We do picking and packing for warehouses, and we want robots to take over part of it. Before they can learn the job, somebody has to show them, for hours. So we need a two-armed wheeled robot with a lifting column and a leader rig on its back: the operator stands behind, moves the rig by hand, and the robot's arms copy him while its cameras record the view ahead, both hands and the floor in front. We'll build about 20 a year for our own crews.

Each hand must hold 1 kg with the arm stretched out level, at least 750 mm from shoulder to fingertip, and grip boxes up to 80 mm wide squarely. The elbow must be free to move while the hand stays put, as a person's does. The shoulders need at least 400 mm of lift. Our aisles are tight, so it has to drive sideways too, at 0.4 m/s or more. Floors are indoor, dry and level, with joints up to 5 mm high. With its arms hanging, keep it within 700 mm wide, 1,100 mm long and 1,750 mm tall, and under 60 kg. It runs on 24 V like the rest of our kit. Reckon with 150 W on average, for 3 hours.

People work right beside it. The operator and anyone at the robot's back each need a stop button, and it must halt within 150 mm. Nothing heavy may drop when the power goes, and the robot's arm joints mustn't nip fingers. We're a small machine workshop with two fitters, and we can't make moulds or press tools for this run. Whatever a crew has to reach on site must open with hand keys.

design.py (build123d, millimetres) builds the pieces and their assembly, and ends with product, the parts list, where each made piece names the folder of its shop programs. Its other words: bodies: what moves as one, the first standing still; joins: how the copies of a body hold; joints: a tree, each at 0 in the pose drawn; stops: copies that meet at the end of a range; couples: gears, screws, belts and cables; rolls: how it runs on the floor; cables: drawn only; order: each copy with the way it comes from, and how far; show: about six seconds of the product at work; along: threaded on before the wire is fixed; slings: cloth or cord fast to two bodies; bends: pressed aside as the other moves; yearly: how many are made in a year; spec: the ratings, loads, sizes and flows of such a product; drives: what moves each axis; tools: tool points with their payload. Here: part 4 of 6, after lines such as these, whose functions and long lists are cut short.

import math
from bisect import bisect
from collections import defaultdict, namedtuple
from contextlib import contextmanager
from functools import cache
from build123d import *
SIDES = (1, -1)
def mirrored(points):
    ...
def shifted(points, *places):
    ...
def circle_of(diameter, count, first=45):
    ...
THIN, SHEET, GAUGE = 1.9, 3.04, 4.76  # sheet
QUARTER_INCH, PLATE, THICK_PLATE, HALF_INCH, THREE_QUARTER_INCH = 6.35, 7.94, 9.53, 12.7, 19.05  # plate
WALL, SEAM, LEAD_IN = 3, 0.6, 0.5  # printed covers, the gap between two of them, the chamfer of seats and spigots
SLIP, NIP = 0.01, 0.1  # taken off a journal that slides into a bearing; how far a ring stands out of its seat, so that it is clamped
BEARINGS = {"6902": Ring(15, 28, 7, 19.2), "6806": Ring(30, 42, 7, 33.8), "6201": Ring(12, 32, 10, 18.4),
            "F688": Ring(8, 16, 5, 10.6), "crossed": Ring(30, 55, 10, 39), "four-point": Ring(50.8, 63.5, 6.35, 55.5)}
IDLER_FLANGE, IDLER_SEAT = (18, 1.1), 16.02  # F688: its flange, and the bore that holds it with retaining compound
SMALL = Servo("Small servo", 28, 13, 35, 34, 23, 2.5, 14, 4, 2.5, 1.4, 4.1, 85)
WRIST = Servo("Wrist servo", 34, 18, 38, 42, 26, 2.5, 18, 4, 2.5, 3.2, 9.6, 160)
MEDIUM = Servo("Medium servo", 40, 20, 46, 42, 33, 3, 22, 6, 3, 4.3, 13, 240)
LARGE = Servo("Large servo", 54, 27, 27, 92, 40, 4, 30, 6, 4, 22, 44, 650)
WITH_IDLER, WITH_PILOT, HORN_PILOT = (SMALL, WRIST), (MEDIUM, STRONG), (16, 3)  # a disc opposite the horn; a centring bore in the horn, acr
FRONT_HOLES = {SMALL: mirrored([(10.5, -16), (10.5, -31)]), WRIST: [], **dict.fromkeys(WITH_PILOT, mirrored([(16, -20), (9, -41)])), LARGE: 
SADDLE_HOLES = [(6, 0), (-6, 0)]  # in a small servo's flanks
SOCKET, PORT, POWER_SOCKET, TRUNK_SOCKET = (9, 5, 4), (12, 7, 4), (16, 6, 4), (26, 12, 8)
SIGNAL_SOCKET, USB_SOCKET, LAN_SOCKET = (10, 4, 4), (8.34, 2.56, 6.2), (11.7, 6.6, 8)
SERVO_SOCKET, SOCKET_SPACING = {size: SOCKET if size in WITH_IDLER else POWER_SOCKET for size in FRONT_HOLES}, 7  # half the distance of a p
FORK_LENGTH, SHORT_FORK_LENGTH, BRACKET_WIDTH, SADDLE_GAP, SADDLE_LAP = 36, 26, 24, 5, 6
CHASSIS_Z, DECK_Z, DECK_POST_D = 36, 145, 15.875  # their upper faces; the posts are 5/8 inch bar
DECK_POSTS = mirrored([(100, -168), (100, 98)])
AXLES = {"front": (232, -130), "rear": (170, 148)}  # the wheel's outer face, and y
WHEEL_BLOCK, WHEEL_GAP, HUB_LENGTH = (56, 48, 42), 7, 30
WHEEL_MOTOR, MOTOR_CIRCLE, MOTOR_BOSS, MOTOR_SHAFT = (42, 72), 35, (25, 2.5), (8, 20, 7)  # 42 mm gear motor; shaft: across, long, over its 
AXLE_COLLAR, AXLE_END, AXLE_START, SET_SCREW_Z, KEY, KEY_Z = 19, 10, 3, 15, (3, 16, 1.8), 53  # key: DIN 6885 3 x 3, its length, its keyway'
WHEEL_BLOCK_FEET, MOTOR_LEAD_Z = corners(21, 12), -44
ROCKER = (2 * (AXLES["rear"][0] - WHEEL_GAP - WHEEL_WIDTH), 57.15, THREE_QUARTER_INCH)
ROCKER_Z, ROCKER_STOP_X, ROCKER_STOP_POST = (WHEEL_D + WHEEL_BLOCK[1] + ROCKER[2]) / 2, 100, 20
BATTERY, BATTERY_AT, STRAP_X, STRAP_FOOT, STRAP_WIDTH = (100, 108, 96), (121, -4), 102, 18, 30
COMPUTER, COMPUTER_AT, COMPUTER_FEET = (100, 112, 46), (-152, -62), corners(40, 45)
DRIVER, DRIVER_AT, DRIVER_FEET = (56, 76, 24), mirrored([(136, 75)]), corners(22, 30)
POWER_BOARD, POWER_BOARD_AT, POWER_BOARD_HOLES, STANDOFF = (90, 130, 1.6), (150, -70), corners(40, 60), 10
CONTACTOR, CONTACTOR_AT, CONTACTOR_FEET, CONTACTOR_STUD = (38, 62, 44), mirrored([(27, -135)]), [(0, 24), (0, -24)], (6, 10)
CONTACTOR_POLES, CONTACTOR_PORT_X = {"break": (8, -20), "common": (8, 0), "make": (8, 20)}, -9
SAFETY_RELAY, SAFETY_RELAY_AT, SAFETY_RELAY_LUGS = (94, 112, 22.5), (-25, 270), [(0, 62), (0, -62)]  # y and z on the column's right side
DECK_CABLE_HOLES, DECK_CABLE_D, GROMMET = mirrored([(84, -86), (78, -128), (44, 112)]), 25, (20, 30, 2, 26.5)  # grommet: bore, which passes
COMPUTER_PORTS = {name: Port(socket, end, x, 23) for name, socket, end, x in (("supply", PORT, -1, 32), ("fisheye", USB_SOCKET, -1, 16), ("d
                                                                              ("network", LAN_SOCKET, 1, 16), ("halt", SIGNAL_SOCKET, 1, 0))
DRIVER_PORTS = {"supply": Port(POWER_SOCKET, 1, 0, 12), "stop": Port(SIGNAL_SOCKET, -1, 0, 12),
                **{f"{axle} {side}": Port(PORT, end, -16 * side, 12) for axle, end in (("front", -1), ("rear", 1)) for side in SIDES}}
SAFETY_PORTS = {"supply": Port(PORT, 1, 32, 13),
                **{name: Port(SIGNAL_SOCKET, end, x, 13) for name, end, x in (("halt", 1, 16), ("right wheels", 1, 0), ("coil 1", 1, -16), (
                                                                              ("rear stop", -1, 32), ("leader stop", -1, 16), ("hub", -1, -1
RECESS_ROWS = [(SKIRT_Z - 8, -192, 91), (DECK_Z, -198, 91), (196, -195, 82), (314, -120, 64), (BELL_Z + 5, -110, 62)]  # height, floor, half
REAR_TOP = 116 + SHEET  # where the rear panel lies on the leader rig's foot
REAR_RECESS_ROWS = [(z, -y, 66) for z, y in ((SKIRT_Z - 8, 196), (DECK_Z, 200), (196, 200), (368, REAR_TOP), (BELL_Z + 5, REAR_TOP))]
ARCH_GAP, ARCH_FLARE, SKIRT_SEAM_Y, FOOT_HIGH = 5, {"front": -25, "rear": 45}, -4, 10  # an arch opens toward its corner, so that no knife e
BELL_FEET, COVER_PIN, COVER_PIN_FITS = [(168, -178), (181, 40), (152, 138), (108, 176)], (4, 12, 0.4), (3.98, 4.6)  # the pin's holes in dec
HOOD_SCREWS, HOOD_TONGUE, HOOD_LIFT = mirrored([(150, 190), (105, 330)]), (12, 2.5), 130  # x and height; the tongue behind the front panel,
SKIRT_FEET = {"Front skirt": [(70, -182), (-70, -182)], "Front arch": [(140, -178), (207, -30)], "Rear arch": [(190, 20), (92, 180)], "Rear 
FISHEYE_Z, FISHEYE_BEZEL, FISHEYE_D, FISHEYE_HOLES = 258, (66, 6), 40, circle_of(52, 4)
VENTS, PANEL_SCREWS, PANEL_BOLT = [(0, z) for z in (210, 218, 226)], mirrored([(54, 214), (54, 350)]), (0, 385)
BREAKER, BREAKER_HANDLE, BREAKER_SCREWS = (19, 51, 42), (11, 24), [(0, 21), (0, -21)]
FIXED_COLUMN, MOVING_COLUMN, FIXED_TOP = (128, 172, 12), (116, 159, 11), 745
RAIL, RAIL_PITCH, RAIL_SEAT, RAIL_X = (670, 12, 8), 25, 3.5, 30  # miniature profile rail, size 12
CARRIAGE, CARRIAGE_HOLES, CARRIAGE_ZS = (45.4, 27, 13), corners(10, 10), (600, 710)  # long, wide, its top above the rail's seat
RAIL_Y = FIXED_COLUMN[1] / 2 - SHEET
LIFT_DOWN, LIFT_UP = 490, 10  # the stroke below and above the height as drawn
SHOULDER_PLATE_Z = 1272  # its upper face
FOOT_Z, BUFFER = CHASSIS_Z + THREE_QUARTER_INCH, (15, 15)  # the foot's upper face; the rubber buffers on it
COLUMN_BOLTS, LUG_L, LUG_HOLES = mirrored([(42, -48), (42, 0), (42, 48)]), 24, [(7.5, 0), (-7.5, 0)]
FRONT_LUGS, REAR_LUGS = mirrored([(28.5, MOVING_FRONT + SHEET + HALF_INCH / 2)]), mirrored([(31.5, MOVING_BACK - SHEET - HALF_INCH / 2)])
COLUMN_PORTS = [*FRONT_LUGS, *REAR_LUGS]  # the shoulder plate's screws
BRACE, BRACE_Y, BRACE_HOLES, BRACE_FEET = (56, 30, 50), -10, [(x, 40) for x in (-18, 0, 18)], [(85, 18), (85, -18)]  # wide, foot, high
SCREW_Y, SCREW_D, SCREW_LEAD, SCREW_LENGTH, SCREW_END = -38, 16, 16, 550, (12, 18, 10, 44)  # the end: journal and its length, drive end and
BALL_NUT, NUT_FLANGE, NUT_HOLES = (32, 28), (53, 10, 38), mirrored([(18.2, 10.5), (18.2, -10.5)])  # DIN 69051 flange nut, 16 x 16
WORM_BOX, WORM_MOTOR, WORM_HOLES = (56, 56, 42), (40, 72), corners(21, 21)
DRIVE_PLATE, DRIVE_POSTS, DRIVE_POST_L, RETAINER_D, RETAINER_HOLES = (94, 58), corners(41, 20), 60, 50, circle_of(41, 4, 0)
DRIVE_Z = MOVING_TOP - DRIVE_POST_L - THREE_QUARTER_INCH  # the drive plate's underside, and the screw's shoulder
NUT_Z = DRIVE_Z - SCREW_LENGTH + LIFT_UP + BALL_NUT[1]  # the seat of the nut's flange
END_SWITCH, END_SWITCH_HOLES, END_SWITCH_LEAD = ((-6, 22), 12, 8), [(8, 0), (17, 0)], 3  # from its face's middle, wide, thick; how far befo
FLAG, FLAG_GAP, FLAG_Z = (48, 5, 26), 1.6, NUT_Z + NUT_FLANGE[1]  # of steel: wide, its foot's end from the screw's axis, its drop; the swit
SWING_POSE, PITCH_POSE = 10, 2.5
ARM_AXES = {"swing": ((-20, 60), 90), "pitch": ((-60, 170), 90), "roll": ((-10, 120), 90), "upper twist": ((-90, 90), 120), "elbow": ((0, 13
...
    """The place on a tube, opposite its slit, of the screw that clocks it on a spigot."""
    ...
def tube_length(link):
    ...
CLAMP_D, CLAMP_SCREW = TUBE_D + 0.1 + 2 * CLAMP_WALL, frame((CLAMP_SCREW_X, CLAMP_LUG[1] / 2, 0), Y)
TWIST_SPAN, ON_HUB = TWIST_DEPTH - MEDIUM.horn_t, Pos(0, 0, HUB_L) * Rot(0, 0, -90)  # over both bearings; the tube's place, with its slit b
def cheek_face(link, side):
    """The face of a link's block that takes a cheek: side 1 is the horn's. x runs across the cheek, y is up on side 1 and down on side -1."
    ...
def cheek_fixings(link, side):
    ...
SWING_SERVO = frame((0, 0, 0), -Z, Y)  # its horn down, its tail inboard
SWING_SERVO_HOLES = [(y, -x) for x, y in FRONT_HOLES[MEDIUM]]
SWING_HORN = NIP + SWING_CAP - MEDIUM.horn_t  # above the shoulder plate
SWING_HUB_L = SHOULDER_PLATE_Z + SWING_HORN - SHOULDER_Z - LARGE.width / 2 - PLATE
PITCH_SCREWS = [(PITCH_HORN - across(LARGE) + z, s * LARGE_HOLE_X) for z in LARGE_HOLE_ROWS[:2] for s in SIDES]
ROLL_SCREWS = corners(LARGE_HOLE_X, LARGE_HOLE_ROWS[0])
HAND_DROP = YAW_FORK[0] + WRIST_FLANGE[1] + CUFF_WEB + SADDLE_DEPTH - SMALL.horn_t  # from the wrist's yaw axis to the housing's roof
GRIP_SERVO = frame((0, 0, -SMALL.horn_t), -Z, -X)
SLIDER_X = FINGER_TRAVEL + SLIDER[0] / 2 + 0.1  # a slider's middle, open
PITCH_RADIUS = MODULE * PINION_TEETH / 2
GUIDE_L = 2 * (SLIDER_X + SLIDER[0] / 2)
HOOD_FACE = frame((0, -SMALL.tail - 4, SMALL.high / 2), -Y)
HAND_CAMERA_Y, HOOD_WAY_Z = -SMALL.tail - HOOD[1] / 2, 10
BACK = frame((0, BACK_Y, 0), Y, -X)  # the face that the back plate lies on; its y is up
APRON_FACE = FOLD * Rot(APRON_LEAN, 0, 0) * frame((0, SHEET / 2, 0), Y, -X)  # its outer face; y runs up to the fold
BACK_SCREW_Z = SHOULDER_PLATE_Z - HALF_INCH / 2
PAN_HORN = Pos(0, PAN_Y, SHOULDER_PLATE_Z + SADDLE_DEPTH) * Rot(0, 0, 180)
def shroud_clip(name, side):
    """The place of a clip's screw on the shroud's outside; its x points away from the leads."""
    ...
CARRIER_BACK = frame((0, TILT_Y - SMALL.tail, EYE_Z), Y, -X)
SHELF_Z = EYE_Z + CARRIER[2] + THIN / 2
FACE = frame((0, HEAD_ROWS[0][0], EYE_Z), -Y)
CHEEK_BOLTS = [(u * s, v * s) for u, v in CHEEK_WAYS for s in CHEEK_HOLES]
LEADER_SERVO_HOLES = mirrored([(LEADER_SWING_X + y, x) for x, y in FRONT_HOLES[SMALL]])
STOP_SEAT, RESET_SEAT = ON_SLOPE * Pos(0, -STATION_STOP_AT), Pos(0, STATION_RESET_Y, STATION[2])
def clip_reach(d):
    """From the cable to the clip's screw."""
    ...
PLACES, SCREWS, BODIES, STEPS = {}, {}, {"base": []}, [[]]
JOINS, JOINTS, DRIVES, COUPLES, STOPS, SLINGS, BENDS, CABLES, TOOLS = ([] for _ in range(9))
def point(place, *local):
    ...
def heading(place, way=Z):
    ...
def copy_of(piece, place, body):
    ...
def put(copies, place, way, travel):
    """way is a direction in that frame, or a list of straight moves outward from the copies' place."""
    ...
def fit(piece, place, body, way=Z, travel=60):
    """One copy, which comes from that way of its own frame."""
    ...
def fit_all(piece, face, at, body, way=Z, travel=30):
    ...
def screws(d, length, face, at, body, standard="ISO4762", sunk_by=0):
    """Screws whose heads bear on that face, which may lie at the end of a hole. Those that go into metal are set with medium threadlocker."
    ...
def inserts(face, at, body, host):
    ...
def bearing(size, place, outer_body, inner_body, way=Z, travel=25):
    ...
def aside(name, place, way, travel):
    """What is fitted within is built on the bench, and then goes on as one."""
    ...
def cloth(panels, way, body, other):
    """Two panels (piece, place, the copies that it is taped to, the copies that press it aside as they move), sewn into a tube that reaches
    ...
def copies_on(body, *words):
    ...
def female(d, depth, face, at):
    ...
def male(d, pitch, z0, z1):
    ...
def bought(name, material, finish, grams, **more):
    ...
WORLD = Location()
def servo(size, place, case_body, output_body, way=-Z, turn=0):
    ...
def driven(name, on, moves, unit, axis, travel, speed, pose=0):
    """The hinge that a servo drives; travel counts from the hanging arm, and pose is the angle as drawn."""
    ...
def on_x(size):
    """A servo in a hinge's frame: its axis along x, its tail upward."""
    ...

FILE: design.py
def fork_screws(hinge, body, count, size=SMALL):
    for side, n in ((1, count), (-1, 2)):
        screws(2.5, 6, hinge * frame((side * (across(size) + THIN), 0, 0), side * X), horn_holes(size)[::4 // n], body)


def saddle_screws(place, body):
    for side in SIDES:
        screws(2.5, 6, place * flank(SMALL, side) * Pos(0, 0, THIN), SADDLE_HOLES, body)


# ======== Base
def under(z):
    """The underside at that height; places on it keep their x and y when given through flipped()."""
    return frame((0, 0, z), -Z)


def flipped(points):
    return [(x, -y) for x, y in points]


WHEELS = []


def wheel_name(axle, side):
    return f"{axle} {'left' if side > 0 else 'right'} wheel"


def wheel_unit(axle, side, body):
    unit, name, length = unit_frame(axle, side), wheel_name(axle, side), WHEEL_BLOCK[2]
    with aside(f"{name} unit", unit, Y, 60):
        fit("Wheel block", unit, body)
        bearing("6902", unit * Pos(0, 0, AXLE_START), body, name, travel=45)
        with aside(f"{name} axle", unit, Z, 45):
            fit("Axle", unit, name)
            fit("Axle key", unit, name, Y, 10)
        bearing("6902", unit * Pos(0, 0, length - BEARINGS["6902"].width), body, name, travel=45)
        motor = put([copy_of("Wheel motor", motor_frame(axle, side), body), copy_of("Wheel motor shaft", unit, name)], unit, -Z, 30)
        fit("Bearing cap", unit * Pos(0, 0, length), body, travel=40)
        screws(4, 50, unit * Pos(0, 0, length + THIN), circle_of(MOTOR_CIRCLE, 4), body)
        screws(4, 6, unit * frame((0, MOTOR_SHAFT[2] - MOTOR_SHAFT[0] / 2 + 6, SET_SCREW_Z), Y), [(0, 0)], name, "ISO4026", 17)
    screw, plate = (16, PLATE) if axle == "front" else (30, ROCKER[2])
    screws(5, screw, unit * WHEEL_BLOCK_SOLE * Pos(0, 0, plate), WHEEL_BLOCK_FEET, body)
    JOINTS.append({"name": name, "type": "hinge", "on": body, "moves": name, "at": point(unit, 0, 0, 0), "axis": [1, 0, 0]})
    DRIVES.append({"joint": name, "by": motor, "rated": 2.7, "peak": 6, "speed": 480})


def rear_axle():
    beam = Pos(0, AXLES["rear"][1], ROCKER_Z)
    top, posts = beam * Pos(0, 0, ROCKER[2] / 2), mirrored([(ROCKER_STOP_X, 0)])
    gap = DECK_Z - GAUGE - top.position.Z - ROCKER_STOP_POST - BUFFER[1]
    angle = round(math.degrees(math.atan2(gap, ROCKER_STOP_X + BUFFER[0] / 2)), 2)
    JOINTS.append({"name": "rocker", "type": "hinge", "on": "base", "moves": "rocker", "at": point(beam, 0, 0, 0), "axis": [0, 1, 0], "range": [-angle, angle], "holds_by": "load"})
    with aside("rear axle", WORLD, Z, 90):
        rocker = fit("Rocker", beam, "rocker")
        for side in SIDES:
            JOINS.append([fit("Rocker bush", beam * frame((0, side * ROCKER[1] / 2, 0), side * Y), "rocker", travel=15), rocker, "press"])
            wheel_unit("rear", side, "rocker")
        fit_all("Buffer post", top, posts, "rocker")
        buffers = fit_all("Buffer", top * Pos(0, 0, ROCKER_STOP_POST), posts, "rocker")
        for end, y, side in zip(("Front", "Rear"), ROCKER_STAND_YS, SIDES):
            fit(f"{end} rocker stand", frame((0, y, ROCKER_Z), Y, -X), "base", -side * Z, 20)
        fit("Rocker pin", frame((0, ROCKER_STAND_YS[1], ROCKER_Z), -Y), "base", travel=90)
    screws(5, 16, under(CHASSIS_Z - PLATE), flipped(ROCKER_STAND_SCREWS), "base")
    STOPS.extend({"joint": "rocker", "at": -side * angle, "between": [buffer, "Deck-1"]} for side, buffer in zip(SIDES, buffers))


def wheel(axle, side):
    unit, name = unit_frame(axle, side), wheel_name(axle, side)
    hand = "Left" if (side > 0) == (axle == "front") else "Right"
    parts = put([copy_of(f"{hand}-hand wheel {part}", unit, name) for part in ("hub", "rollers", "bolts")], unit, Z, 90)
    end = unit * Pos(0, 0, WHEEL_BLOCK[2] + HUB_LENGTH)
    fit("Axle washer", end, name, travel=30)
    screws(4, 8, end * Pos(0, 0, 1), [(0, 0)], name, sunk_by=25)
    WHEELS.append([name, parts[1]])


def power_and_deck():
    for side in SIDES:
        fit("Battery", Pos(side * BATTERY_AT[0], BATTERY_AT[1], CHASSIS_Z), "base", side * X, 120)
        strap = Pos(side * STRAP_X, BATTERY_AT[1], CHASSIS_Z)
        fit("Battery strap", strap, "base", travel=110)
        screws(4, 8, strap * Pos(0, 0, THIN), STRAP_HOLES, "base")
    fit_all("Deck post", Pos(0, 0, CHASSIS_Z), DECK_POSTS, "base")
    screws(6, 20, under(CHASSIS_Z - PLATE), flipped(DECK_POSTS), "base")
    top, below = Pos(0, 0, DECK_Z), under(DECK_Z - GAUGE)
    with aside("deck", WORLD, Z, 1150):
        deck = fit("Deck", top, "base")
        JOINS.extend([pin, deck, "press"] for pin in fit_all("Cover pin", top * Pos(0, 0, -GAUGE), mirrored(BELL_FEET), "base", travel=10))
        fit_all("Grommet", top, DECK_CABLE_HOLES, "base", travel=12)
        fit_all("Computer", top, [COMPUTER_AT], "base")
        fit_all("Wheel driver", top, DRIVER_AT, "base")
        fit_all("Contactor", top, CONTACTOR_AT, "base")
        screws(3, 10, below, flipped(DECK_UNIT_FEET), "base", "ISO7380")
        board = top * Pos(*POWER_BOARD_AT)
        fit_all("Standoff", board, POWER_BOARD_HOLES, "base")
        fit("Power board", board * Pos(0, 0, STANDOFF), "base")
        screws(3, 6, board * Pos(0, 0, STANDOFF + POWER_BOARD[2]), POWER_BOARD_HOLES, "base")
        fit("Leader stub", Pos(0, STUB_Y, DECK_Z), "base")
        screws(8, 20, below, [(0, -STUB_Y)], "base")
    screws(6, 16, top, DECK_POSTS, "base")
    for brace in BRACES:
        fit("Column brace", brace, "base")
        screws(3, 6, brace * BRACE_FACE * Pos(0, 0, SHEET), BRACE_HOLES, "base")
        screws(4, 8, brace * Pos(0, 0, SHEET), BRACE_FEET, "base")
    behind = frame((0, STUB_Y + PROFILE / 2, 0), Y, -X)
    fit_all("Stub washer", behind, STUB_HOLES, "base", travel=10)
    screws(5, 40, behind * Pos(0, 0, STUB_WASHER), STUB_HOLES, "base")
    fit("Safety relay", SAFETY_FACE, "base", travel=20)
    screws(3, 6, SAFETY_FACE * Pos(0, 0, 3), SAFETY_RELAY_LUGS, "base")
    fit("Panel bracket", WORLD, "base", travel=20)
    screws(4, 8, top * Pos(0, 0, SHEET), PANEL_BRACKET_FEET, "base")


def skirt_section(piece, feet, way):
    with aside(piece.lower(), WORLD, way, 120):
        inserts(Pos(0, 0, DECK_Z - GAUGE), feet, "base", fit(piece, WORLD, "base"))
    screws(3, 10, Pos(0, 0, DECK_Z), feet, "base")


def stop_button(place, wall):
    put([copy_of("Stop button body", place, "base"), copy_of("Stop button head", place, "base")], place, Z, 60)
    fit("Stop button nut", place * under(-wall), "base", travel=60)


def panel_fitting(piece, place, wall):
    fit(piece, place, "base", travel=30)
    fit("Panel nut", place * under(-wall), "base", travel=60)


def rear_panel():
    with aside("rear panel", WORLD, Y, 90):
        sheet = fit("Rear panel", WORLD, "base")
        stop_button(STOP, SHEET)
        JOINS.append([fit("Main switch", SWITCH, "base", travel=25), sheet, "press"])
        fit("Charge socket", JACK, "base", travel=20)
        fit("Charge socket nut", JACK * under(-SHEET), "base", travel=15)
        panel_fitting("Network socket", NETWORK, SHEET)
        fit("Breaker", ISOLATOR * Pos(0, 0, -SHEET), "base", -Z, 25)
        screws(3, 8, ISOLATOR, BREAKER_SCREWS, "base", "ISO7380")
    screws(4, 8, PANEL_FOOT, PANEL_FOOT_SCREWS, "base", "ISO7380")
    screws(5, 40, end_face(REAR_TOP), [PANEL_BOLT], "base")
    for at in PANEL_SCREWS:
        screws(3, 8, on_floor(REAR_RECESS_ROWS, -1, *at), [(0, 0)], "base", "ISO7380")


def hood():
    behind = FISHEYE * Pos(0, 0, -floor_thickness(RECESS_ROWS))
    with aside("hood", WORLD, [[0, 0, HOOD_LIFT], [0, -320, 0]], None):
        front = fit("Front panel", WORLD, "base")
        fit("Fisheye bezel", FISHEYE, "base")
        fit("Fisheye camera", behind, "base", -Z, 30)
        screws(3, 10, behind * under(-2), FISHEYE_HOLES, "base")
        for side, hand in zip(SIDES, ("Left", "Right")):
            half = fit(f"{hand} flank", WORLD, "base", side * X, 40)
            JOINS.append([half, front, "glue"])
            inserts(BELL_SEAM, [(x, z) for x, z in HOOD_SCREWS if x * side < 0], "base", half)
    screws(3, 12, BELL_SEAM * Pos(0, 0, 7), HOOD_SCREWS, "base", sunk_by=100)


def base_covers():
    for kind, way in (("Front skirt", -Y), ("Rear skirt", Y)):
        skirt_section(kind, SKIRT_FEET[kind], way)
    for side, hand in zip(SIDES, ("Left", "Right")):
        for kind in ("Front arch", "Rear arch"):
            skirt_section(f"{hand} {kind.lower()}", [(side * x, y) for x, y in SKIRT_FEET[kind]], side * X)
    for side, hand in zip(SIDES, ("Left", "Right")):
        with aside(f"{hand.lower()} quarter", WORLD, [[0, 0, FOOT_HIGH], [side * 120, 120, 0]], None):
            section = fit(f"{hand} quarter", WORLD, "base")
            for x, z in PANEL_SCREWS[side < 0::2]:
                inserts(on_floor(REAR_RECESS_ROWS, -1, x, z) * Pos(0, 0, -SHEET), [(0, 0)], "base", section)
    rear_panel()
    hood()


def wheel_entry(hand, material, finish, grams):
    return bought(f"mecanum wheel 120 x 46, {hand}, 11 rollers, 10 mm keyed bore, 25 kg", material, finish, grams)


WHEEL_MOTOR_NAME = "brushless planetary gear motor 42 mm, 24 V, 30:1, 110 rpm, 2.7 N m, with encoder"
STOP_NAME = "latching mushroom stop button for a 22 mm hole, with two break contacts, 24 V 6 A"


PANEL_THREAD = [male(16, 1.5, -12, -0.5)]


def feet_threads(feet):
    return female(3, 7, under(0), feet)


# ======== Column
def clamp_places(place, length):
    return [place * Pos(0, 0, z) for z in (SPIGOT_L / 2, length - SPIGOT_L / 2)]


def clamped_tube(piece, place, length, body):
    """A tube with a slit collar round each end. The first is drawn tight at once; the other's place is given back."""
    places = clamp_places(place, length)
    with aside(f"{body} tube", place, Z, 70):
        tube = fit(piece, place, body)
        JOINS.extend([fit("Tube clamp", at, body, -side * Z, 20), tube, "clamp"] for at, side in zip(places, SIDES))
    draw_clamp(places[0], body)
    return places[1]


def draw_clamp(place, body):
    screws(3, 8, place * keeper(0) * Pos(0, 0, (CLAMP_D - TUBE_D) / 2), [(0, 0)], body, "ISO7380")
    screws(4, 16, place * CLAMP_SCREW, [(0, 0)], body)


def rows_of_screws(d, length, faces, body):
    for face, at in faces:
        screws(d, length, face, at, body, "ISO7380")


def column_lugs(places, way):
    for lug in places:
        fit("Column lug", lug, "torso", way, 20)
        screws(4, 12, lug * Pos(0, 0, SHEET), LUG_HOLES, "torso", "ISO7380")


def column():
    on_axis = lambda z: Pos(0, SCREW_Y, z)
    fit("Column foot", WORLD, "base")
    screws(8, 25, under(CHASSIS_Z - PLATE), COLUMN_BOLTS, "base")
    with aside("fixed column", WORLD, Y, 70):
        rear = fit("Fixed column", WORLD, "base")
        JOINS.extend([nut, rear, "press"] for nut in fit_all("Clinch nut", frame((0, RAIL_Y, 0), -Y), [*STUB_HOLES, PANEL_BOLT], "base", travel=10))
        JOINS.extend([pin, rear, "press"] for pin in fit_all("Rail dowel", RAILS[0] * Pos(0, 0, -SHEET), RAIL_DOWELS, "base", travel=10))
        for rail in RAILS:
            fit("Rail", rail, "base", travel=20)
            screws(3, 8, rail * Pos(0, 0, RAIL_SEAT), RAIL_HOLES, "base", sunk_by=RAIL[2] - RAIL_SEAT)
    rows_of_screws(5, 12, FOOT_SCREWS, "base")
    for carriage in CARRIAGES:
        fit("Carriage", carriage, "torso", X, FIXED_TOP + CARRIAGE[0] - carriage.position.Z)
    fit("Moving column", WORLD, "torso", -Y, 120)
    for carriage in CARRIAGES:
        screws(3, 6, carriage * Pos(0, 0, CARRIAGE[2] + SHEET), CARRIAGE_HOLES, "torso", "ISO7380")
    about = Rot(0, 0, 180)  # so that the clamps' screws face the open front
    fit("Tube end", on_axis(FOOT_Z) * about, "base")
    screws(3, 12, on_axis(FOOT_Z + TUBE_END_FLANGE), horn_holes(MEDIUM), "base")
    upper_clamp = clamped_tube("Nut tube", on_axis(FOOT_Z + TUBE_END_FLANGE) * about, NUT_TUBE_L, "base")
    fit("Nut carrier", on_axis(NUT_Z) * about, "base")
    draw_clamp(upper_clamp, "base")
    buffers = fit_all("Buffer", Pos(0, 0, FOOT_Z), FRONT_LUGS, "base")
    drive, tip = on_axis(DRIVE_Z), on_axis(DRIVE_Z - SCREW_LENGTH) * Rot(180, 0, 0)
    with aside("ball screw", WORLD, Z, 70):
        unit = put([copy_of("Ball screw", drive, "lift screw"), copy_of("Ball nut", on_axis(NUT_Z), "base")], WORLD, Z, 60)
        disc = fit("Stop disc", tip, "lift screw")
        screws(5, 20, tip * Pos(0, 0, PLATE), [(0, 0)], "lift screw")
    screws(4, 20, on_axis(FLAG_Z), NUT_HOLES[:2], "base")
    fit("Switch flag", on_axis(FLAG_Z), "base", -Y, 30)
    screws(4, 20, on_axis(FLAG_Z + THIN), FLAG_SCREWS, "base")
    top, below = drive * Pos(0, 0, THREE_QUARTER_INCH), drive * Rot(180, 0, 0)
    with aside("drive plate", WORLD, Z, 60):
        fit("Drive plate", drive, "torso")
        bearing("6201", drive, "torso", "lift screw", -Z)
        fit("Bearing retainer", below, "torso")
        screws(3, 8, below * Pos(0, 0, THIN), RETAINER_HOLES, "torso", "ISO7380")
    fit("Screw nut", drive * Pos(0, 0, BEARINGS["6201"].width), "lift screw", travel=45)  # locked with threadlocker
    motor = put([copy_of("Lift motor", top, "torso"), copy_of("Lift motor output", top, "lift screw")], WORLD, Z, 40)
    fit_all("Drive post", top, DRIVE_POSTS, "torso")
    for side in SIDES:
        screws(4, 25, below, [(x, -y) for x, y in (*WORM_HOLES, *DRIVE_POSTS) if x * side > 0], "torso")
    with aside("moving cover", WORLD, -Y, 130):
        fit("Moving cover", WORLD, "torso")
        for switch in END_SWITCHES:
            fit("End switch", switch, "torso", travel=20)
            screws(3, 8, switch * under(-SHEET), END_SWITCH_HOLES, "torso", "ISO7380")
    rows_of_screws(3, 6, MOVING_SEAM, "torso")
    column_lugs(BOTTOM_LUGS, -Y)
    column_lugs(TOP_LUGS, Y)
    fit("Fixed cover", WORLD, "base", -Y, 140)
    rows_of_screws(3, 6, FIXED_SEAM, "base")
    rows_of_screws(5, 12, COVER_FOOT_SCREWS, "base")
    JOINTS.append({"name": "lift", "type": "slide", "on": "base", "moves": "torso", "at": [0, 0, FIXED_TOP], "axis": [0, 0, 1], "range": [-LIFT_DOWN, LIFT_UP],
                   "after": {"left pitch": 40, "right pitch": 40}})  # the arms are longer than the lowered shoulders are high, so they reach forward first
    JOINTS.append({"name": "lift screw", "type": "hinge", "on": "torso", "moves": "lift screw", "at": point(drive, 0, 0, 0), "axis": [0, 0, 1]})
    COUPLES.append({"follows": "lift screw", "drive": "lift", "ratio": 360 / SCREW_LEAD, "between": unit, "unit": True})
    # 1.6 N m through a lead of 16 at 85%; the worm holds it without power. Its encoder knows the height at once, and an end switch stops it 3 short of each stop
    DRIVES.append({"joint": "lift", "by": motor, "rated": 500, "peak": 1000, "speed": 40})
    STOPS.extend([{"joint": "lift", "at": -LIFT_DOWN, "between": ["Column lug-1", buffers[0]]}, {"joint": "lift", "at": LIFT_UP, "between": [disc, unit[1]]}])


BALL_SCREW_NAME = "ball screw and nut 16 x 16, thread 550 long, 7.1 kN"
LIFT_MOTOR_NAME = "worm gear motor 24 V, 150 rpm, 1.6 N m, centre distance 22, self-locking, with multi-turn absolute encoder and hollow shaft"
RAIL_NAME = "profile rail and carriage miniature 12, long, 670 long, 3.72 kN"


# ======== Arms
ARMS = {}
FOUR_POINT_NAME = "thin section four-point bearing KA020XP0, 50.8 x 63.5 x 6.35, 85 N m of static moment"


def idler_bearing(holder, face, body, parent):
    rings = bearing("F688", face * Pos(0, 0, SHEET + IDLER_FLANGE[1] - BEARINGS["F688"].width), body, parent)
    JOINS.append([rings[0], holder, "glue"])

def fork_link(link, hinge, parent, child, moved, turn=0):
    """A fork on a hinge servo, with the twist servo on its base, and the hub and tube that this turns. Gives the twist servo, and the open clamp."""
    base = hinge * Pos(0, 0, -link.drop)
    horn, underside = base * under(-MEDIUM.horn_t), base * Pos(0, 0, -TWIST_BLOCK)
    horn_face, idler_face = (hinge * cheek_face(link, side) for side in SIDES)
    fit(f"{link.name} horn cheek", horn_face, child, travel=20)
    screws(link.hinge.screw, 10 if link == UPPER_ARM else 8, horn_face * Pos(0, 0, SHEET), horn_holes(link.hinge), child, "ISO7380")
    hub = horn * Rot(0, 0, turn)
    with aside(f"{child} block", hinge, -Z, 70):
        fit(f"{link.name} twist block", base, child)
        bearing("6806", horn * Pos(0, 0, SHIM[2]), child, moved, -Z)
        with aside(f"{moved} hub", hub, Z, 35):
            fit("Twist hub", hub, moved)
            bearing("6806", hub * Pos(0, 0, TWIST_SPAN - TWIST_BEARING.width), child, moved, -Z, 30)
            fit("Twist spacer", hub * Pos(0, 0, SHIM[2] + TWIST_BEARING.width), moved, -Z, 25)
        fit("Shim", hub, moved, -Z, 10)
        twist = servo(link.twist, horn, child, moved, turn=turn)
        screws(3, 35, hub * Pos(0, 0, HUB_L), horn_holes(link.twist), moved, sunk_by=SPIGOT_L)
        screws(3, 35, base * under(-TWIST_DEPTH), FRONT_HOLES[link.twist][:2], child)
        screws(3, 20, underside * under(0), FRONT_HOLES[link.twist][2:], child)
    with aside(f"{child} idler", idler_face, Z, 20):
        idler_bearing(fit(f"{link.name} idler cheek", idler_face, child), idler_face, child, parent)
    for side in SIDES:
        screws(4, 10, base * cheek_face(link, side) * Pos(0, 0, SHEET), cheek_fixings(link, side), child, "ISO7380")
    fit("Idler screw", idler_face * Pos(0, 0, -link.hinge.horn_t), parent, travel=22)
    fit(f"{link.name} sleeve guard", underside, child, -Z, 60)
    screws(3, 12, underside * under(-GUARD_SEAT), GUARD_POSTS, child, sunk_by=link.guard - link.drop)
    return twist, clamped_tube(f"{link.name} tube", hub * ON_HUB, tube_length(link), moved)


def tube_end(size, hinge, clamp, body, moved):
    """The next hinge servo, with the end that goes into the link's tube."""
    tail = hinge * Pos(0, 0, size.tail) * Rot(0, 0, 90)
    with aside(f"{body} end", hinge, -Z, 25):
        unit = servo(size, hinge * on_x(size), body, moved)
        fit("Tube end", tail, body)
        screws(3, 10, tail * Pos(0, 0, TUBE_END_FLANGE), horn_holes(MEDIUM), body, sunk_by=SPIGOT_L)
    draw_clamp(clamp, body)
    return unit


def gripper(hand_name, wrist, body):
    """The hand below the wrist's yaw axis."""
    hand = wrist * Pos(0, 0, -HAND_DROP)
    place, pinion_body = hand * GRIP_SERVO, f"{hand_name} pinion"
    web = place * frame((0, 0, -SADDLE_DEPTH), -Z)
    with aside(f"{hand_name} cuff", wrist, -Z, 60):
        fit("Wrist flange", web * Pos(0, 0, CUFF_WEB), body)
        fit("Yaw fork", wrist * Rot(0, 0, 90), body)
        screws(2.5, 6, wrist * Pos(0, 0, THIN - YAW_FORK[0]), horn_holes(SMALL), body)
        fit("Cuff", web, body, -Z)
        fit("Saddle", place, body)
        screws(2.5, 10, place * Pos(0, 0, THIN - SADDLE_DEPTH), horn_holes(SMALL), body)
    fork_screws(wrist * Rot(0, 0, 90), body, 4, WRIST)
    with aside(f"{hand_name} gripper", wrist, -Y, 70):
        housing = fit("Gripper housing", hand, body)
        unit = servo(SMALL, place, body, pinion_body)
        screws(2.5, 8, hand * frame((0, 0, -HOUSING_WALL), -Z, -X), FRONT_HOLES[SMALL], body, sunk_by=HOUSING[2])
        pinion = fit("Pinion", hand, pinion_body, -Z, 35)
        screws(2.5, 16, hand * frame((0, 0, PINION_Z[1]), -Z), horn_holes(SMALL), pinion_body, "ISO7380", 18)
        jaws = []
        with aside(f"{hand_name} jaws", wrist, -Z, 40):
            for side, jaw in zip(SIDES, (f"{hand_name} jaw A", f"{hand_name} jaw B")):
                half = hand * Rot(0, 0, 90 - 90 * side)
                middle = half * Pos(SLIDER_X, 0, 0)
                with aside(jaw, half, X, 120):
                    slider = fit("Slider", middle, jaw)
                    rack = fit("Rack", half, jaw)
                    screws(2.5, 20, middle * frame((0, 0, SLIDER_Z[1] + 5), -Z), flipped(RACK_SCREWS), jaw)
                    root = middle * Pos(0, 0, SLIDER_Z[1])
                    with aside(f"{jaw} finger", half, -Z, 30):
                        inserts(root, FINGER_SCREWS, jaw, fit("Finger", root, jaw))
                    screws(3, 20, middle * Pos(0, 0, SLIDER_Z[0] - 4), FINGER_SCREWS, jaw)
                    screws(2.5, 6, middle * end_face(-side * SLIDER[1] / 2), MARKER_SCREWS, jaw, "ISO7380")
                jaws.append((jaw, half, slider, rack))
            fit_all("Guide rod", hand * frame((-GUIDE_L / 2, 0, 0), X), [(s * GUIDE_Y, GUIDE_Z) for s in SIDES], body, travel=180)
            with aside(f"{hand_name} gripper frame", wrist, Z, 30):
                inserts(hand * Pos(0, 0, HOUSING_SEAM_Z), HOUSING_SCREWS, body, fit("Gripper frame", hand, body))
            for side in SIDES:
                screws(3, 10, hand * frame((side * HOUSING[0] / 2, 0, GUIDE_Z), side * X), [(GUIDE_Y, 0), (-GUIDE_Y, 0)], body, "ISO7380")
        screws(3, 25, hand, HOUSING_SCREWS, body, "ISO7380")
        with aside(f"{hand_name} camera", wrist, -Y, 30):
            holder = fit("Camera hood", hand, body)
            JOINS.append([fit("Hand camera", hand * Pos(0, HAND_CAMERA_Y, HOOD[3] + HAND_CAMERA[1] - 2), body, -Z, 30), holder, "glue"])
        screws(2.5, 10, hand * HOOD_FACE, horn_holes(SMALL)[:2], body, sunk_by=HOOD[1])
    saddle_screws(place, body)
    turn = math.degrees(FINGER_TRAVEL / PITCH_RADIUS)
    driven(f"{hand_name} grip", body, pinion_body, unit, heading(hand), (0, turn), 240)
    for jaw, half, slider, rack in jaws:
        JOINTS.append({"name": jaw, "type": "slide", "on": body, "moves": jaw, "at": point(half, SLIDER_X, 0, GUIDE_Z), "axis": heading(half, -X), "range": [0, FINGER_TRAVEL]})
        COUPLES.append({"follows": jaw, "drive": f"{hand_name} grip", "ratio": FINGER_TRAVEL / turn, "between": [rack, pinion]})
    TOOLS.append({"on": housing, "at": point(hand, 0, 0, SLIDER_Z[1] - FINGER_L + 15), "payload_kg": 1})
    return unit, hand


def swung(side):
    """The frame where swing and pitch axes meet, turned with the swing."""
    return Pos(side * SWING_AT[0], SWING_AT[1], SHOULDER_Z) * Rot(0, 0, -side * SWING_POSE)


def arm(side):
    name = "left" if side > 0 else "right"
    body = ["torso", *[f"{name} {link}" for link in ("shoulder", "shoulder yoke", "shoulder fork", "upper arm", "elbow fork", "forearm", "wrist", "hand")]]
    outward = Rot(0, 0, 90 - 90 * side)
    root, pitched = Pos(side * SWING_AT[0], SWING_AT[1], SHOULDER_PLATE_Z) * outward, swung(side) * Rot(-PITCH_POSE, 0, 0)
    # Swing
    cap = root * Pos(0, 0, NIP)
    bearing("crossed", cap * Pos(0, 0, -BEARINGS["crossed"].width), body[0], body[1])
    fit("Shim", cap, body[1], travel=10)
    fit("Swing spacer", cap * Pos(0, 0, SHIM[2]), body[1], travel=10)
    with aside(f"{name} swing servo", root, Z, 30):
        fit("Swing cap", cap, body[0])
        swing = servo(MEDIUM, root * Pos(0, 0, SWING_HORN) * SWING_SERVO, body[0], body[1], turn=side * SWING_POSE)
        screws(3, 10, cap * under(3.2), SWING_SERVO_HOLES, body[0], sunk_by=4)
    shoulder = swung(side) * outward
    hub, plate = shoulder * Pos(0, 0, SHOULDER_PLATE_Z + SWING_HORN - SHOULDER_Z) * SWING_SERVO, shoulder * Pos(0, 0, LARGE.width / 2)
    fit("Swing hub", hub, body[1], travel=20)
    fit("Swing plate", plate, body[1], -Z, 20)
    screws(3, 25, hub * Pos(0, 0, SWING_HUB_L + PLATE - SWING_BOLT_SEAT), horn_holes(MEDIUM), body[1], sunk_by=SWING_BOLT_SEAT)
    screws(4, 16, cap * Pos(0, 0, SWING_CAP), SWING_CAP_HOLES, body[0])
    # Pitch, in a bearing of its own, and roll
    horn, tie = frame((PITCH_HORN, 0, 0), X, Z), shoulder * Pos(0, 0, -LARGE.width / 2 - PLATE)
    fixed, turning, limb = shoulder * horn, pitched * outward * horn, pitched * Pos(side * ROLL_X, 0, 0)
    yoke, housing_seat = turning * Pos(0, 0, PITCH_PLATE_X - PITCH_HORN), fixed * Pos(0, 0, NIP + PLATE - 3.2)
    with aside(f"{name} shoulder servos", shoulder, X, 110):
        pitch = servo(LARGE, fixed, body[1], body[2], turn=-side * PITCH_POSE)
        fit("Pitch tie", tie, body[1], -Z, 20)
        screws(4, 16, tie * under(0), PITCH_SCREWS, body[1])
        fit("Pitch clamp", fixed * Pos(0, 0, -SHEET), body[1], travel=15)
        fit("Pitch hub", turning, body[2], travel=15)
        bearing("four-point", fixed, body[1], body[2])
        fit("Pitch housing", fixed * Pos(0, 0, NIP), body[1], travel=20)
        screws(3, 16, housing_seat, [(x, y) for x, y in PITCH_HOUSING_SCREWS if x < 0], body[1], sunk_by=4)
        fit("Pitch spacer", turning * Pos(0, 0, PITCH_BEARING.width), body[2], travel=15)
        fit("Pitch plate", yoke, body[2], travel=15)
        screws(4, 20, yoke * Pos(0, 0, THICK_PLATE - PITCH_PILOT - 4.2), horn_holes(LARGE), body[2], sunk_by=5)
        roll = servo(LARGE, limb * cheek_face(UPPER_ARM, 1), body[2], body[3], side * X)
        screws(4, 12, yoke * frame((0, 0, 4.2 - PITCH_PILOT), -Z), ROLL_SCREWS, body[2])
    screws(3, 16, housing_seat, [(x, y) for x, y in PITCH_HOUSING_SCREWS if x > 0], body[1], sunk_by=65)
    screws(4, 16, plate * Pos(0, 0, PLATE), PITCH_SCREWS[:2], body[1])
    screws(4, 12, plate * Pos(0, 0, PLATE - 4.2), PITCH_SCREWS[2:], body[1], sunk_by=25)
    # Upper arm and forearm; the twist turns the elbow back square to the front
    upper_twist, clamp = fork_link(UPPER_ARM, limb, body[2], body[3], body[4], -side * SWING_POSE)
    elbow_frame = limb * Rot(0, 0, side * SWING_POSE) * Pos(0, 0, -UPPER_ARM_L)
    elbow = tube_end(FOREARM.hinge, elbow_frame, clamp, body[4], body[5])
    forearm_twist, clamp = fork_link(FOREARM, elbow_frame, body[4], body[5], body[6])
    # Wrist
    wrist_frame = elbow_frame * Pos(0, 0, -FOREARM_L)
    wrist_pitch = tube_end(MEDIUM, wrist_frame, clamp, body[6], body[7])
    yaw_frame = wrist_frame * Pos(0, 0, -WRIST_FORK[0] - WRIST.tail)
    horn_face, idler_face = (wrist_frame * cheek_face(FOREARM, s) for s in SIDES)
    with aside(f"{name} wrist", wrist_frame, -Z, 45):
        idler_bearing(fit("Wrist fork", wrist_frame, body[7]), idler_face, body[7], body[6])
        wrist_yaw = servo(WRIST, yaw_frame * Rot(0, 0, 90) * on_x(WRIST), body[7], body[8], Y)
        screws(2.5, 8, wrist_frame * Pos(0, 0, SHEET - WRIST_FORK[0]), horn_holes(WRIST), body[7])
    screws(3, 8, horn_face * Pos(0, 0, SHEET), horn_holes(MEDIUM), body[7], "ISO7380")
    fit("Idler screw", idler_face * Pos(0, 0, -MEDIUM.horn_t), body[6], travel=22)
    grip, hand = gripper(name, yaw_frame, body[8])
    units = [swing, pitch, roll, upper_twist, elbow, forearm_twist, wrist_pitch, wrist_yaw]
    axes = [heading(WORLD, -side * Z), heading(pitched, -X), heading(limb, -side * Y), heading(limb, side * Z), heading(elbow_frame, -X), heading(limb, side * Z),
            heading(elbow_frame, -X), heading(elbow_frame, -side * Y)]
    for k, (joint, (travel, speed)) in enumerate(ARM_AXES.items()):
        driven(f"{name} {joint}", body[k], body[k + 1], units[k], axes[k], travel, speed, {0: SWING_POSE, 1: PITCH_POSE, 3: SWING_POSE}.get(k, 0))
        if joint in ("swing", "wrist yaw"):  # a hanging hand is first rolled out, clear of the column and the base
            JOINTS[-1]["after"] = {f"{name} roll": 20}
    ARMS[side] = {"body": body, "units": [*units, grip], "plane": pitched * outward, "swung": swung(side), "yoke": pitched, "limb": limb,
                  "elbow": elbow_frame, "wrist": wrist_frame, "hand": hand}


def sleeve(side):
    """Its three lengths are sewn end to end, and slide over the guards, inside which the twist joints turn."""
    body, plane = ARMS[side]["body"], ARMS[side]["plane"]
    cuff = copies_on(body[8], "Cuff")
    pair = lambda length, front, back: [(f"{length} sleeve panel {half}", plane, *rest) for half, rest in zip("AB", (front, back)[::side])]
    yoke = [*copies_on(body[1], "case", "output", "Pitch", "four-point", "M3x16"), *copies_on(body[2], "Pitch", "case", "output", "four-point", "M4x12", "M4x20")]
    wrist = copies_on(body[7], "case", "fork", "plug")
    forearm = BODIES[body[6]][:BODIES[body[6]].index(ARMS[side]["units"][6].copies[0])]  # all above the wrist's servo
    lengths = [cloth(pair("Shoulder", (["Chest shell-1"], yoke), (["Back shell-1"], yoke)), -Y, body[3], body[0]),
               cloth(pair("Elbow", ([], forearm), ([], [])), -Y, body[3], body[5]),
               cloth(pair("Wrist", (cuff, wrist), (cuff, wrist)), -Y, body[5], body[8])]
    JOINS.extend([upper, lower, "sew"] for above, below in zip(lengths, lengths[1:]) for upper, lower in zip(above, below))


# ======== Torso and head
NECK = {}


def shoulder_frame():
    top = Pos(0, 0, SHOULDER_PLATE_Z)
    fit("Shoulder plate", top, "torso")
    screws(6, 25, top, COLUMN_PORTS, "torso")
    screws(4, 20, top, shifted(DRIVE_POSTS, (0, SCREW_Y)), "torso")
    fit("Saddle", PAN_HORN, "torso")
    screws(2.5, 8, PAN_HORN * Pos(0, 0, THIN - SADDLE_DEPTH), horn_holes(SMALL), "torso")
    NECK["pan"] = servo(SMALL, PAN_HORN, "torso", "neck", Z)
    saddle_screws(PAN_HORN, "torso")


def neck():
    fit("Neck link", WORLD, "neck")
    screws(2.5, 12, PAN_HORN * Pos(0, 0, NECK_BASE), horn_holes(SMALL), "neck")
    hinge, front = Pos(0, TILT_Y, EYE_Z) * Rot(90, 0, 0), CARRIER_BACK * frame((0, 0, -THIN), -Z, -X)
    with aside("camera carrier", WORLD, -Y, 60):
        carrier, shelf = fit("Camera carrier", WORLD, "head"), Pos(0, LAMP_BOARD_Y, SHELF_Z - THIN)
        JOINS.extend([standoff, carrier, "press"] for standoff in fit_all("Clinch standoff", shelf, LAMP_BOARD_HOLES, "head", -Z, 10))
        NECK["tilt"] = servo(SMALL, hinge * on_x(SMALL), "head", "neck", Y)
        screws(2.5, 8, front, horn_holes(SMALL), "head")
        fit_all("Eye camera", CARRIER_BACK * Pos(0, 0, -THIN), mirrored([(EYE_X, 0)]), "head", -Z)
        screws(2.5, 6, CARRIER_BACK, shifted(EYE_CAMERA_FEET, *mirrored([(EYE_X, 0)])), "head")
        fit("Lamp board", shelf * Pos(0, 0, CLINCH_STANDOFF[1]), "head")
        screws(3, 6, shelf * Pos(0, 0, CLINCH_STANDOFF[1] + LAMP_BOARD[2]), LAMP_BOARD_HOLES, "head", "ISO7380")
    for side in SIDES:
        screws(2.5, 10, hinge * frame((side * (across(SMALL) + NECK_LEG[1]), 0, 0), side * X), horn_holes(SMALL), "neck")
    driven("neck pan", "torso", "neck", NECK["pan"], [0, 0, 1], (-90, 90), 120)
    driven("neck tilt", "neck", "head", NECK["tilt"], [1, 0, 0], (-30, 60), 120)


def head_covers():
    with aside("face", WORLD, -Y, 60):
        face = fit("Face shell", WORLD, "head")
        inserts(CARRIER_BACK * Pos(0, 0, -THIN), [*FACE_SCREWS, *HEAD_SCREWS], "head", face)
        for x in (EYE_X, -EYE_X):
            bezel = fit("Eye bezel", FACE * Pos(x, 0), "head", travel=15)
            JOINS.extend([[bezel, face, "glue"], [fit("Eye lens", FACE * Pos(x, 0, -4 - EYE_LENS[1]), "head", travel=15), bezel, "glue"]])
    screws(3, 8, CARRIER_BACK, FACE_SCREWS, "head")
    with aside("head shell", WORLD, Y, 130):
        shell = fit("Head shell", WORLD, "head")
        JOINS.extend([lamp, shell, "glue"] for lamp in fit_all("Lamp cover", Pos(0, 0, LAMP_SEAT), mirrored([LAMP_AT]), "head"))
    screws(3, 12, CARRIER_BACK * Pos(0, 0, 5), HEAD_SCREWS, "head", sunk_by=136)


def shroud():
    with aside("shroud", WORLD, Y, 100):
        sheet = fit("Shroud", WORLD, "torso")
        for name, (d, *_) in SHROUD_CLIPS.items():
            for side in SIDES:
                face = shroud_clip(name, side)
                JOINS.append([fit("Clinch nut M4", face * under(-THIN), "torso", travel=10), sheet, "press"])
                p_clip(name, d, face, "torso", 8)
    screws(3, 8, end_face(WING_Y + THIN), SHROUD_TOP_SCREWS, "torso")


def torso_covers():
    seam = frame((0, TORSO_SEAM_Y, 0), Y, -X)
    shroud()
    feet = frame((0, WING_Y, 0), -Y)
    with aside("back shell", WORLD, Y, 140):
        back = fit("Back shell", WORLD, "torso")
        inserts(feet * Pos(0, 0, -THIN), SHROUD_FOOT_SCREWS, "torso", back)
    screws(3, 8, feet, SHROUD_FOOT_SCREWS, "torso")
    with aside("back plate", WORLD, Y, 30):
        fit("Back plate", WORLD, "torso")
        for piece, place, feet in (("Bus hub", APRON_FACE * Pos(0, -HUB_DROP), HUB_FEET), ("Lift driver", BACK * Pos(0, LIFT_DRIVER_Z, SHEET), LIFT_DRIVER_FEET)):
            fit(piece, place, "torso")
            screws(3, 8, place * under(-SHEET), feet, "torso", "ISO7380")
        tab = APRON_FACE * Pos(*TRUNK_CLIP_AT) * Rot(0, 0, 180)
        p_clip("trunk", TRUNK_D, tab, "torso", 12)
        fit("Clip nut", tab * under(-SHEET), "torso", travel=12)
    screws(4, 30, BACK * Pos(0, BACK_SCREW_Z, SHEET), BACK_SCREWS, "torso")
    with aside("chest", WORLD, -Y, 110):
        inserts(seam, TORSO_SCREWS, "torso", fit("Chest shell", WORLD, "torso"))
        fit("Speakerphone", Pos(0, SPEAKERPHONE_Y, NOTCH_Z), "torso")
        screws(3, 8, Pos(0, SPEAKERPHONE_Y) * under(NOTCH_Z - WALL), SPEAKERPHONE_FEET, "torso")
    screws(3, 12, seam * Pos(0, 0, 7), TORSO_SCREWS, "torso", sunk_by=130)
    for side, hand in zip(SIDES, ("Left", "Right")):
        face, at = frame((side * MAGNET_X, 0, 0), side * X, side * Y), [(side * y, z) for y, z in CAP_MAGNETS]
        sunk = fit_all("Magnet", face * Pos(0, 0, -MAGNET[1]), at, "torso", travel=10)
        with aside(f"{hand.lower()} shoulder cap", WORLD, side * X, 25):
            cap = fit(f"{hand} shoulder cap", WORLD, "torso")
            proud = fit_all("Magnet", face, at, "torso", -Z, 10)
        for a, b in zip(sunk, proud):
            JOINS.extend([[a, back, "glue"], [b, cap, "glue"], [a, b, "magnet"]])
    cloth([(f"{hand} gaiter panel", WORLD, [back, "Head shell-1"], ["Neck link-1"]) for hand in ("Left", "Right")], X, "torso", "head")


# ======== Leader rig
LEADERS = {}
SPLITTER_FACE, STATION_FACE = frame((PROFILE / 2, POST_Y, SPLITTER_Z), X), frame((0, POST_Y + PROFILE / 2, STATION_Z), Y, -X)
STATION_STOP, STATION_RESET = STATION_FACE * STOP_SEAT, STATION_FACE * RESET_SEAT


def leader_link(bracket, place, next_servo, body, moved, unit_way):
    """A fork or saddle, with the next servo on its base; gives that servo."""
    depth = {"Fork": FORK_LENGTH, "Short fork": SHORT_FORK_LENGTH, "Saddle": SADDLE_DEPTH}[bracket]
    with aside(body, place, -Z, 45):
        fit(bracket, place, body)
        unit = servo(SMALL, next_servo, *((body, moved) if unit_way == "tail" else (moved, body)), -Z if unit_way == "horn" else Y)
        screws(2.5, 6, place * Pos(0, 0, THIN - depth), horn_holes(SMALL)[::2], body)
    saddle_screws(place, body) if bracket == "Saddle" else fork_screws(place, body, 2)
    return unit


def leader_arm(side, bridge, swing):
    name = f"{'left' if side > 0 else 'right'} leader"
    body = ["base", *[f"{name} link {k}" for k in range(1, 9)], f"{name} trigger"]
    x, z = LEADER_SWING_X, POST_TOP - SMALL.high / 2
    at = lambda: (side * x, POST_Y, z)
    hanging = lambda turn=0: Pos(*at()) * Rot(0, 0, turn)
    units, fork = [swing], frame(at(), -side * X, Z)
    x += SHORT_FORK_LENGTH
    twist = frame(at(), -side * X, -side * Z)
    units.append(leader_link("Short fork", fork, twist, body[1], body[2], "horn"))
    x += SADDLE_DEPTH + SMALL.tail
    units.append(leader_link("Saddle", twist, frame(at(), -side * X, Y) * on_x(SMALL), body[2], body[3], "tail"))
    fork = hanging(90)
    for k, bracket, length in ((3, "Short fork", SHORT_FORK_LENGTH), (5, "Fork", FORK_LENGTH)):  # the elbow folds furthest
        z -= length
        twist = hanging(180)
        units.append(leader_link(bracket, fork, twist, body[k], body[k + 1], "horn"))
        z -= SADDLE_DEPTH + SMALL.tail
        fork = hanging()
        units.append(leader_link("Saddle", twist, fork * on_x(SMALL), body[k + 1], body[k + 2], "tail"))
    for k, turn in ((7, 90), (8, 90 + 90 * side)):
        z -= SHORT_FORK_LENGTH + SMALL.tail
        units.append(leader_link("Short fork", fork, hanging(turn) * on_x(SMALL), body[k], body[k + 1], "tail"))
        fork = hanging(turn)
    last = units[-1].place
    fit("Leader grip", last, body[8], Y, 40)
    for s in SIDES:
        screws(2.5, 8, last * flank(SMALL, s) * Pos(0, 0, 4), SADDLE_HOLES, body[8])
    fit("Trigger", last, body[9], travel=15)
    screws(2.5, 8, last * Pos(0, 0, TRIGGER[1]), horn_holes(SMALL)[::2], body[9])
    axes = [-side * Z, -X, -side * Y, side * Z, -X, side * Z, -X, -side * Y]
    for k, (joint, (travel, _)) in enumerate(ARM_AXES.items()):
        driven(f"{name} {joint}", body[k], body[k + 1], units[k], list(axes[k]), travel, 180)
    driven(f"{name} trigger", body[8], body[9], units[8], [-1, 0, 0], (0, 45), 180)
    LEADERS[side] = {"body": body, "units": units}


def leader_rig():
    foot, knee = Pos(0, STUB_Y, STUB_TOP), Pos(0, POST_Y, KNEE_Z) * Rot(180, 0, 0)
    for joint, piece, place, nut in ((foot, "Leader strut", foot * Rot(-STRUT_LEAN, 0, 0), "Lock nut"), (knee, "Leader post", Pos(0, POST_Y, KNEE_Z), "Wing nut")):
        fit(piece, place, "base")
        for z in LEAD_CLIPS[piece]:
            for cable, side in zip(("stop", "leader"), SIDES):
                slot_clip(cable, BUS_LEAD_D, place * frame((0, side * PROFILE / 2, z), side * Y, side * X), STRUT_L + PROFILE - z)
        fit("Leader cheek", joint * frame((PROFILE / 2, 0, 0), X), "base", travel=8)
        fit("Leader cheek", joint * frame((-PROFILE / 2 - GAUGE, 0, 0), X), "base", -Z, 8)
        screws(6, 50, joint * frame((-PROFILE / 2 - GAUGE, 0, 0), -X), flipped(CHEEK_BOLTS), "base")
        face = joint * frame((PROFILE / 2 + GAUGE, 0, 0), X)
        for k, at in enumerate(CHEEK_BOLTS):
            fit(nut if k % 2 else "Lock nut", face * Pos(*at) * Rot(0, 0, 0 if k < 2 else -STRUT_LEAN), "base", travel=15)
    for y in (-14, 14):
        fit("Slot nut", SPLITTER_FACE * Pos(0, y), "base", Y, 150)
    fit("Bus splitter", SPLITTER_FACE, "base", travel=20)
    screws(4, 22, SPLITTER_FACE * Pos(0, 0, SPLITTER[2]), [(0, 14), (0, -14)], "base")
    for at in STATION_LUGS[::-1]:
        fit("Slot nut", STATION_FACE * Pos(*at), "base", Y, 260)
    with aside("stop box", STATION_FACE, Z, 20):
        fit("Stop box", STATION_FACE, "base")
        panel_fitting("Reset button", STATION_RESET, WALL)
        stop_button(STATION_STOP, WALL)
    screws(4, 10, STATION_FACE * Pos(0, 0, 4), STATION_LUGS, "base")
    bridge = Pos(0, POST_Y, POST_TOP)
    with aside("leader bridge", WORLD, Z, 50):
        fit("Leader bridge", bridge, "base")
        swings = [servo(SMALL, bridge * Pos(side * LEADER_SWING_X, 0, SMALL.horn_t) * Rot(0, 0, -90 * side), "base", f"{hand} leader link 1") for side, hand in zip(SIDES, ("left", "right"))]
        screws(2.5, 8, bridge * Pos(0, 0, SHEET), LEADER_SERVO_HOLES, "base")
    screws(8, 20, bridge * Pos(0, 0, SHEET), [(0, 0)], "base")
    for side, swing in zip(SIDES, swings):
        leader_arm(side, bridge, swing)
    fit("Leader cap", bridge * Pos(0, 0, SHEET), "base")
    screws(3, 18, bridge * Pos(0, 0, SHEET + LEADER_CAP[2] + LEADER_CAP[3] + 1), LEADER_CAP_SCREWS, "base", "ISO7380")


# ======== Wiring. A lead passes through (body, place, point, direction); an end is a body and a place whose z points along the lead
FEEDS, CLIPS = {}, defaultdict(list)
UP, DOWN, AHEAD, ASTERN, LEFT, RIGHT = (0, 0, 1), (0, 0, -1), (0, -1, 0), (0, 1, 0), (1, 0, 0), (-1, 0, 0)
PLUGS = {SOCKET: "Bus plug", PORT: "Locking plug", POWER_SOCKET: "Power plug", TRUNK_SOCKET: "Trunk plug", SIGNAL_SOCKET: "Signal plug", USB_SOCKET: "USB plug", LAN_SOCKET: "Network plug"}
UNITS = {"Computer": (COMPUTER, COMPUTER_PORTS), "Wheel driver": (DRIVER, DRIVER_PORTS), "Safety relay": (SAFETY_RELAY, SAFETY_PORTS), "Bus hub": (HUB, HUB_PORTS),
         "Lift driver": (LIFT_DRIVER, LIFT_DRIVER_PORTS), "Bus splitter": (SPLITTER, SPLITTER_PORTS)}

def lead(d, start, through, end, colour="black"):
    way = [(*start, (0, 0, 0), UP), *through, (*end, (0, 0, 0), DOWN)]
    CABLES.append({"d": d, "finish": f"{colour} rubber", "through": [[body, point(place, *at), heading(place, Vector(to).normalized())] for body, place, at, to in way]})


def via(body, *rows, place=WORLD, side=1):
    """Points with their directions on one body; side -1 mirrors them."""
    return [(body, place, (side * at[0], *at[1:]), (side * to[0], *to[1:])) for at, to in zip(rows[::2], rows[1::2])]


def polar(angle, r, z):
    return (*circle_of(2 * r, 1, angle)[0], z)


def p_clip(cable, d, face, body, screw_length):
    """Its screw stands on that face's origin, and the cable runs through it toward -y."""
    fit(f"P-clip {d}", face * Pos(-clip_reach(d), 0), body, travel=15)
    screws(4, screw_length, face * Pos(0, 0, P_CLIP[2]), [(0, 0)], body, "ISO7380")
    CLIPS[cable].append((body, face, (-clip_reach(d), 0, d / 2 + P_CLIP[1]), AHEAD))


def slot_clip(cable, d, face, travel):
    fit("Slot nut", face, "base", -Y, travel)
    p_clip(cable, d, face, "base", 8)


def plug(size, host, body, socket_place, travel=8):
    JOINS.append([fit(PLUGS[size], socket_place, body, travel=travel + size[2] - SOCKET[2]), host, "press"])
    return body, socket_place * Pos(0, 0, PLUG_OUT)


def servo_plug(unit, way, k):
    """In the side of the servo that looks most nearly that way; k picks one of the pair."""
    sockets = [unit.place * bus_socket(unit.size, side, k) for side in SIDES]
    return plug(SERVO_SOCKET[unit.size], unit.copies[0], unit.body, max(sockets, key=lambda s: Vector(heading(s)).dot(way)), 14 if unit.size in WITH_PILOT else 8)


def unit_plug(piece, name, body="base", number=1):
    size, ports = UNITS[piece]
    return plug(ports[name].socket, f"{piece}-{number}", body, PLACES[piece][number - 1] * port(size, ports[name]))


def terminal(name, pole=0):
    return "base", Pos(*POWER_BOARD_AT, DECK_Z + STANDOFF + POWER_BOARD[2]) * Pos(*TERMINALS[name], TERMINAL_HIGH) * Pos(pole * POLE_SPACING, 0)


def supply_wiring():
    """The packs, the breaker between them, and both contactors."""
    stud = lambda number, pole: ("base", PLACES["Contactor"][number - 1] * Pos(*CONTACTOR_POLES[pole], CONTACTOR[2] + CONTACTOR_STUD[1]))
    over = {1: ((112, -80, 204), (1, -0.5, 0)), -1: ((-60, -89, 210), (1, -0.4, 0), (100, -112, 204), (1, -0.3, 0))}
    for pole, colour in zip(SIDES, ("red", "black")):
        beside, above = Pos(pole * POLE_SPACING, 0, 0), Pos(0, -pole * POLE_SPACING, pole * POLE_SPACING)
        for side, hand in zip(SIDES, ("left", "right")):
            outlet = beside * frame((side * DECK_CABLE_HOLES[0][0], BATTERY_AT[1] - BATTERY[1] / 2, CHASSIS_Z + 70), -Y)
            way = [*via("base", (side * DECK_CABLE_HOLES[0][0], DECK_CABLE_HOLES[0][1], 140), UP, place=beside), *via("base", *over[side], place=above)]
            lead(BATTERY_LEAD_D, ("base", outlet), way, terminal(f"{hand} battery", pole), colour)
        way = via("base", (118, -58, 238), (0.4, 1, 0.6), (110, 90, 222), (-0.5, 1, -0.1), (30, 148, 198), (-1, 0.4, 0.4), place=Pos(pole * POLE_SPACING, pole * POLE_SPACING, 0))
        lead(BATTERY_LEAD_D, terminal("breaker", pole), way, ("base", ISOLATOR * frame((pole * POLE_SPACING, -BREAKER[1] / 2, -BREAKER[2] + 6), -Y)), "red")
    lead(BATTERY_LEAD_D, terminal("contactors", 1), via("base", (100, -116, 232), RIGHT), stud(1, "make"), "red")
    lead(BATTERY_LEAD_D, stud(1, "common"), via("base", (8, -123, 224), (-1, 0.35, 0)), stud(2, "make"), "red")
    lead(BATTERY_LEAD_D, stud(2, "common"), via("base", (6, -144, 219), (1, -0.1, 0), (114, -148, 220), (0.8, -0.3, 0)), terminal("contactors", -1), "red")
    lead(BUS_LEAD_D, stud(2, "break"), via("base", (6, -162, 219), LEFT, (82, -144, 212), (1, 0.7, -0.1)), terminal("brake", 0.7))  # one core of 2.5 mm2


def safety_wiring():
    relay = lambda name: unit_plug("Safety relay", name)
    coil = lambda number: plug(SIGNAL_SOCKET, f"Contactor-{number}", "base", PLACES["Contactor"][number - 1] * CONTACTOR_PORT)
    lead(BUS_LEAD_D, terminal("safety relay"), via("base", (160, 0, 222), (-0.4, 1, 0), (50, 136, 214), (-1, 0.2, 0), (-66, 112, 200), (-1, -1, -0.2), (-82, 34, 186), AHEAD), relay("supply"))
    lead(THIN_LEAD_D, relay("halt"), via("base", (-84, 8, 194), (-1, 0.7, -0.1), (-136, 22, 184), (-1, 0, -0.5)), unit_plug("Computer", "halt"))
    lead(THIN_LEAD_D, relay("coil 1"), via("base", (-84, -66, 194), (-0.1, -1, 0), (-66, -112, 212), (1, -0.7, 0.2), (-2, -132, 212), (1, -0.1, -0.1)), coil(1))
    lead(THIN_LEAD_D, relay("coil 2"), via("base", (-90, -80, 198), (-0.2, -1, 0), (-60, -128, 210), (1, -0.5, 0)), coil(2))
    lead(BUS_LEAD_D, relay("rear stop"), via("base", (-82, 40, 348), ASTERN, (-78, 104, 284), (0.1, 0.5, -1), (-34, 130, 240), (1, 0.1, -0.1)), ("base", STOP * frame((7, 0, -39), X)))
    lead(THIN_LEAD_D, relay("right wheels"), via("base", (-79, -14, 174), (-0.3, 0.8, -1), (-104, 8, 154), (-1, 0.3, -0.1)), unit_plug("Wheel driver", "stop", number=2))
    lead(THIN_LEAD_D, relay("left wheels"), via("base", (-72, -80, 344), (0.5, -1, -0.2), (0, -94, 322), LEFT, (72, -80, 296), (0.4, 1, -0.8), (82, -24, 226), (0.1, 0.5, -1), (116, 8, 178), (1, 0.4, -0.7)),
         unit_plug("Wheel driver", "stop"))
    FEEDS["stop"], FEEDS["hub stop"] = relay("leader stop"), relay("hub")
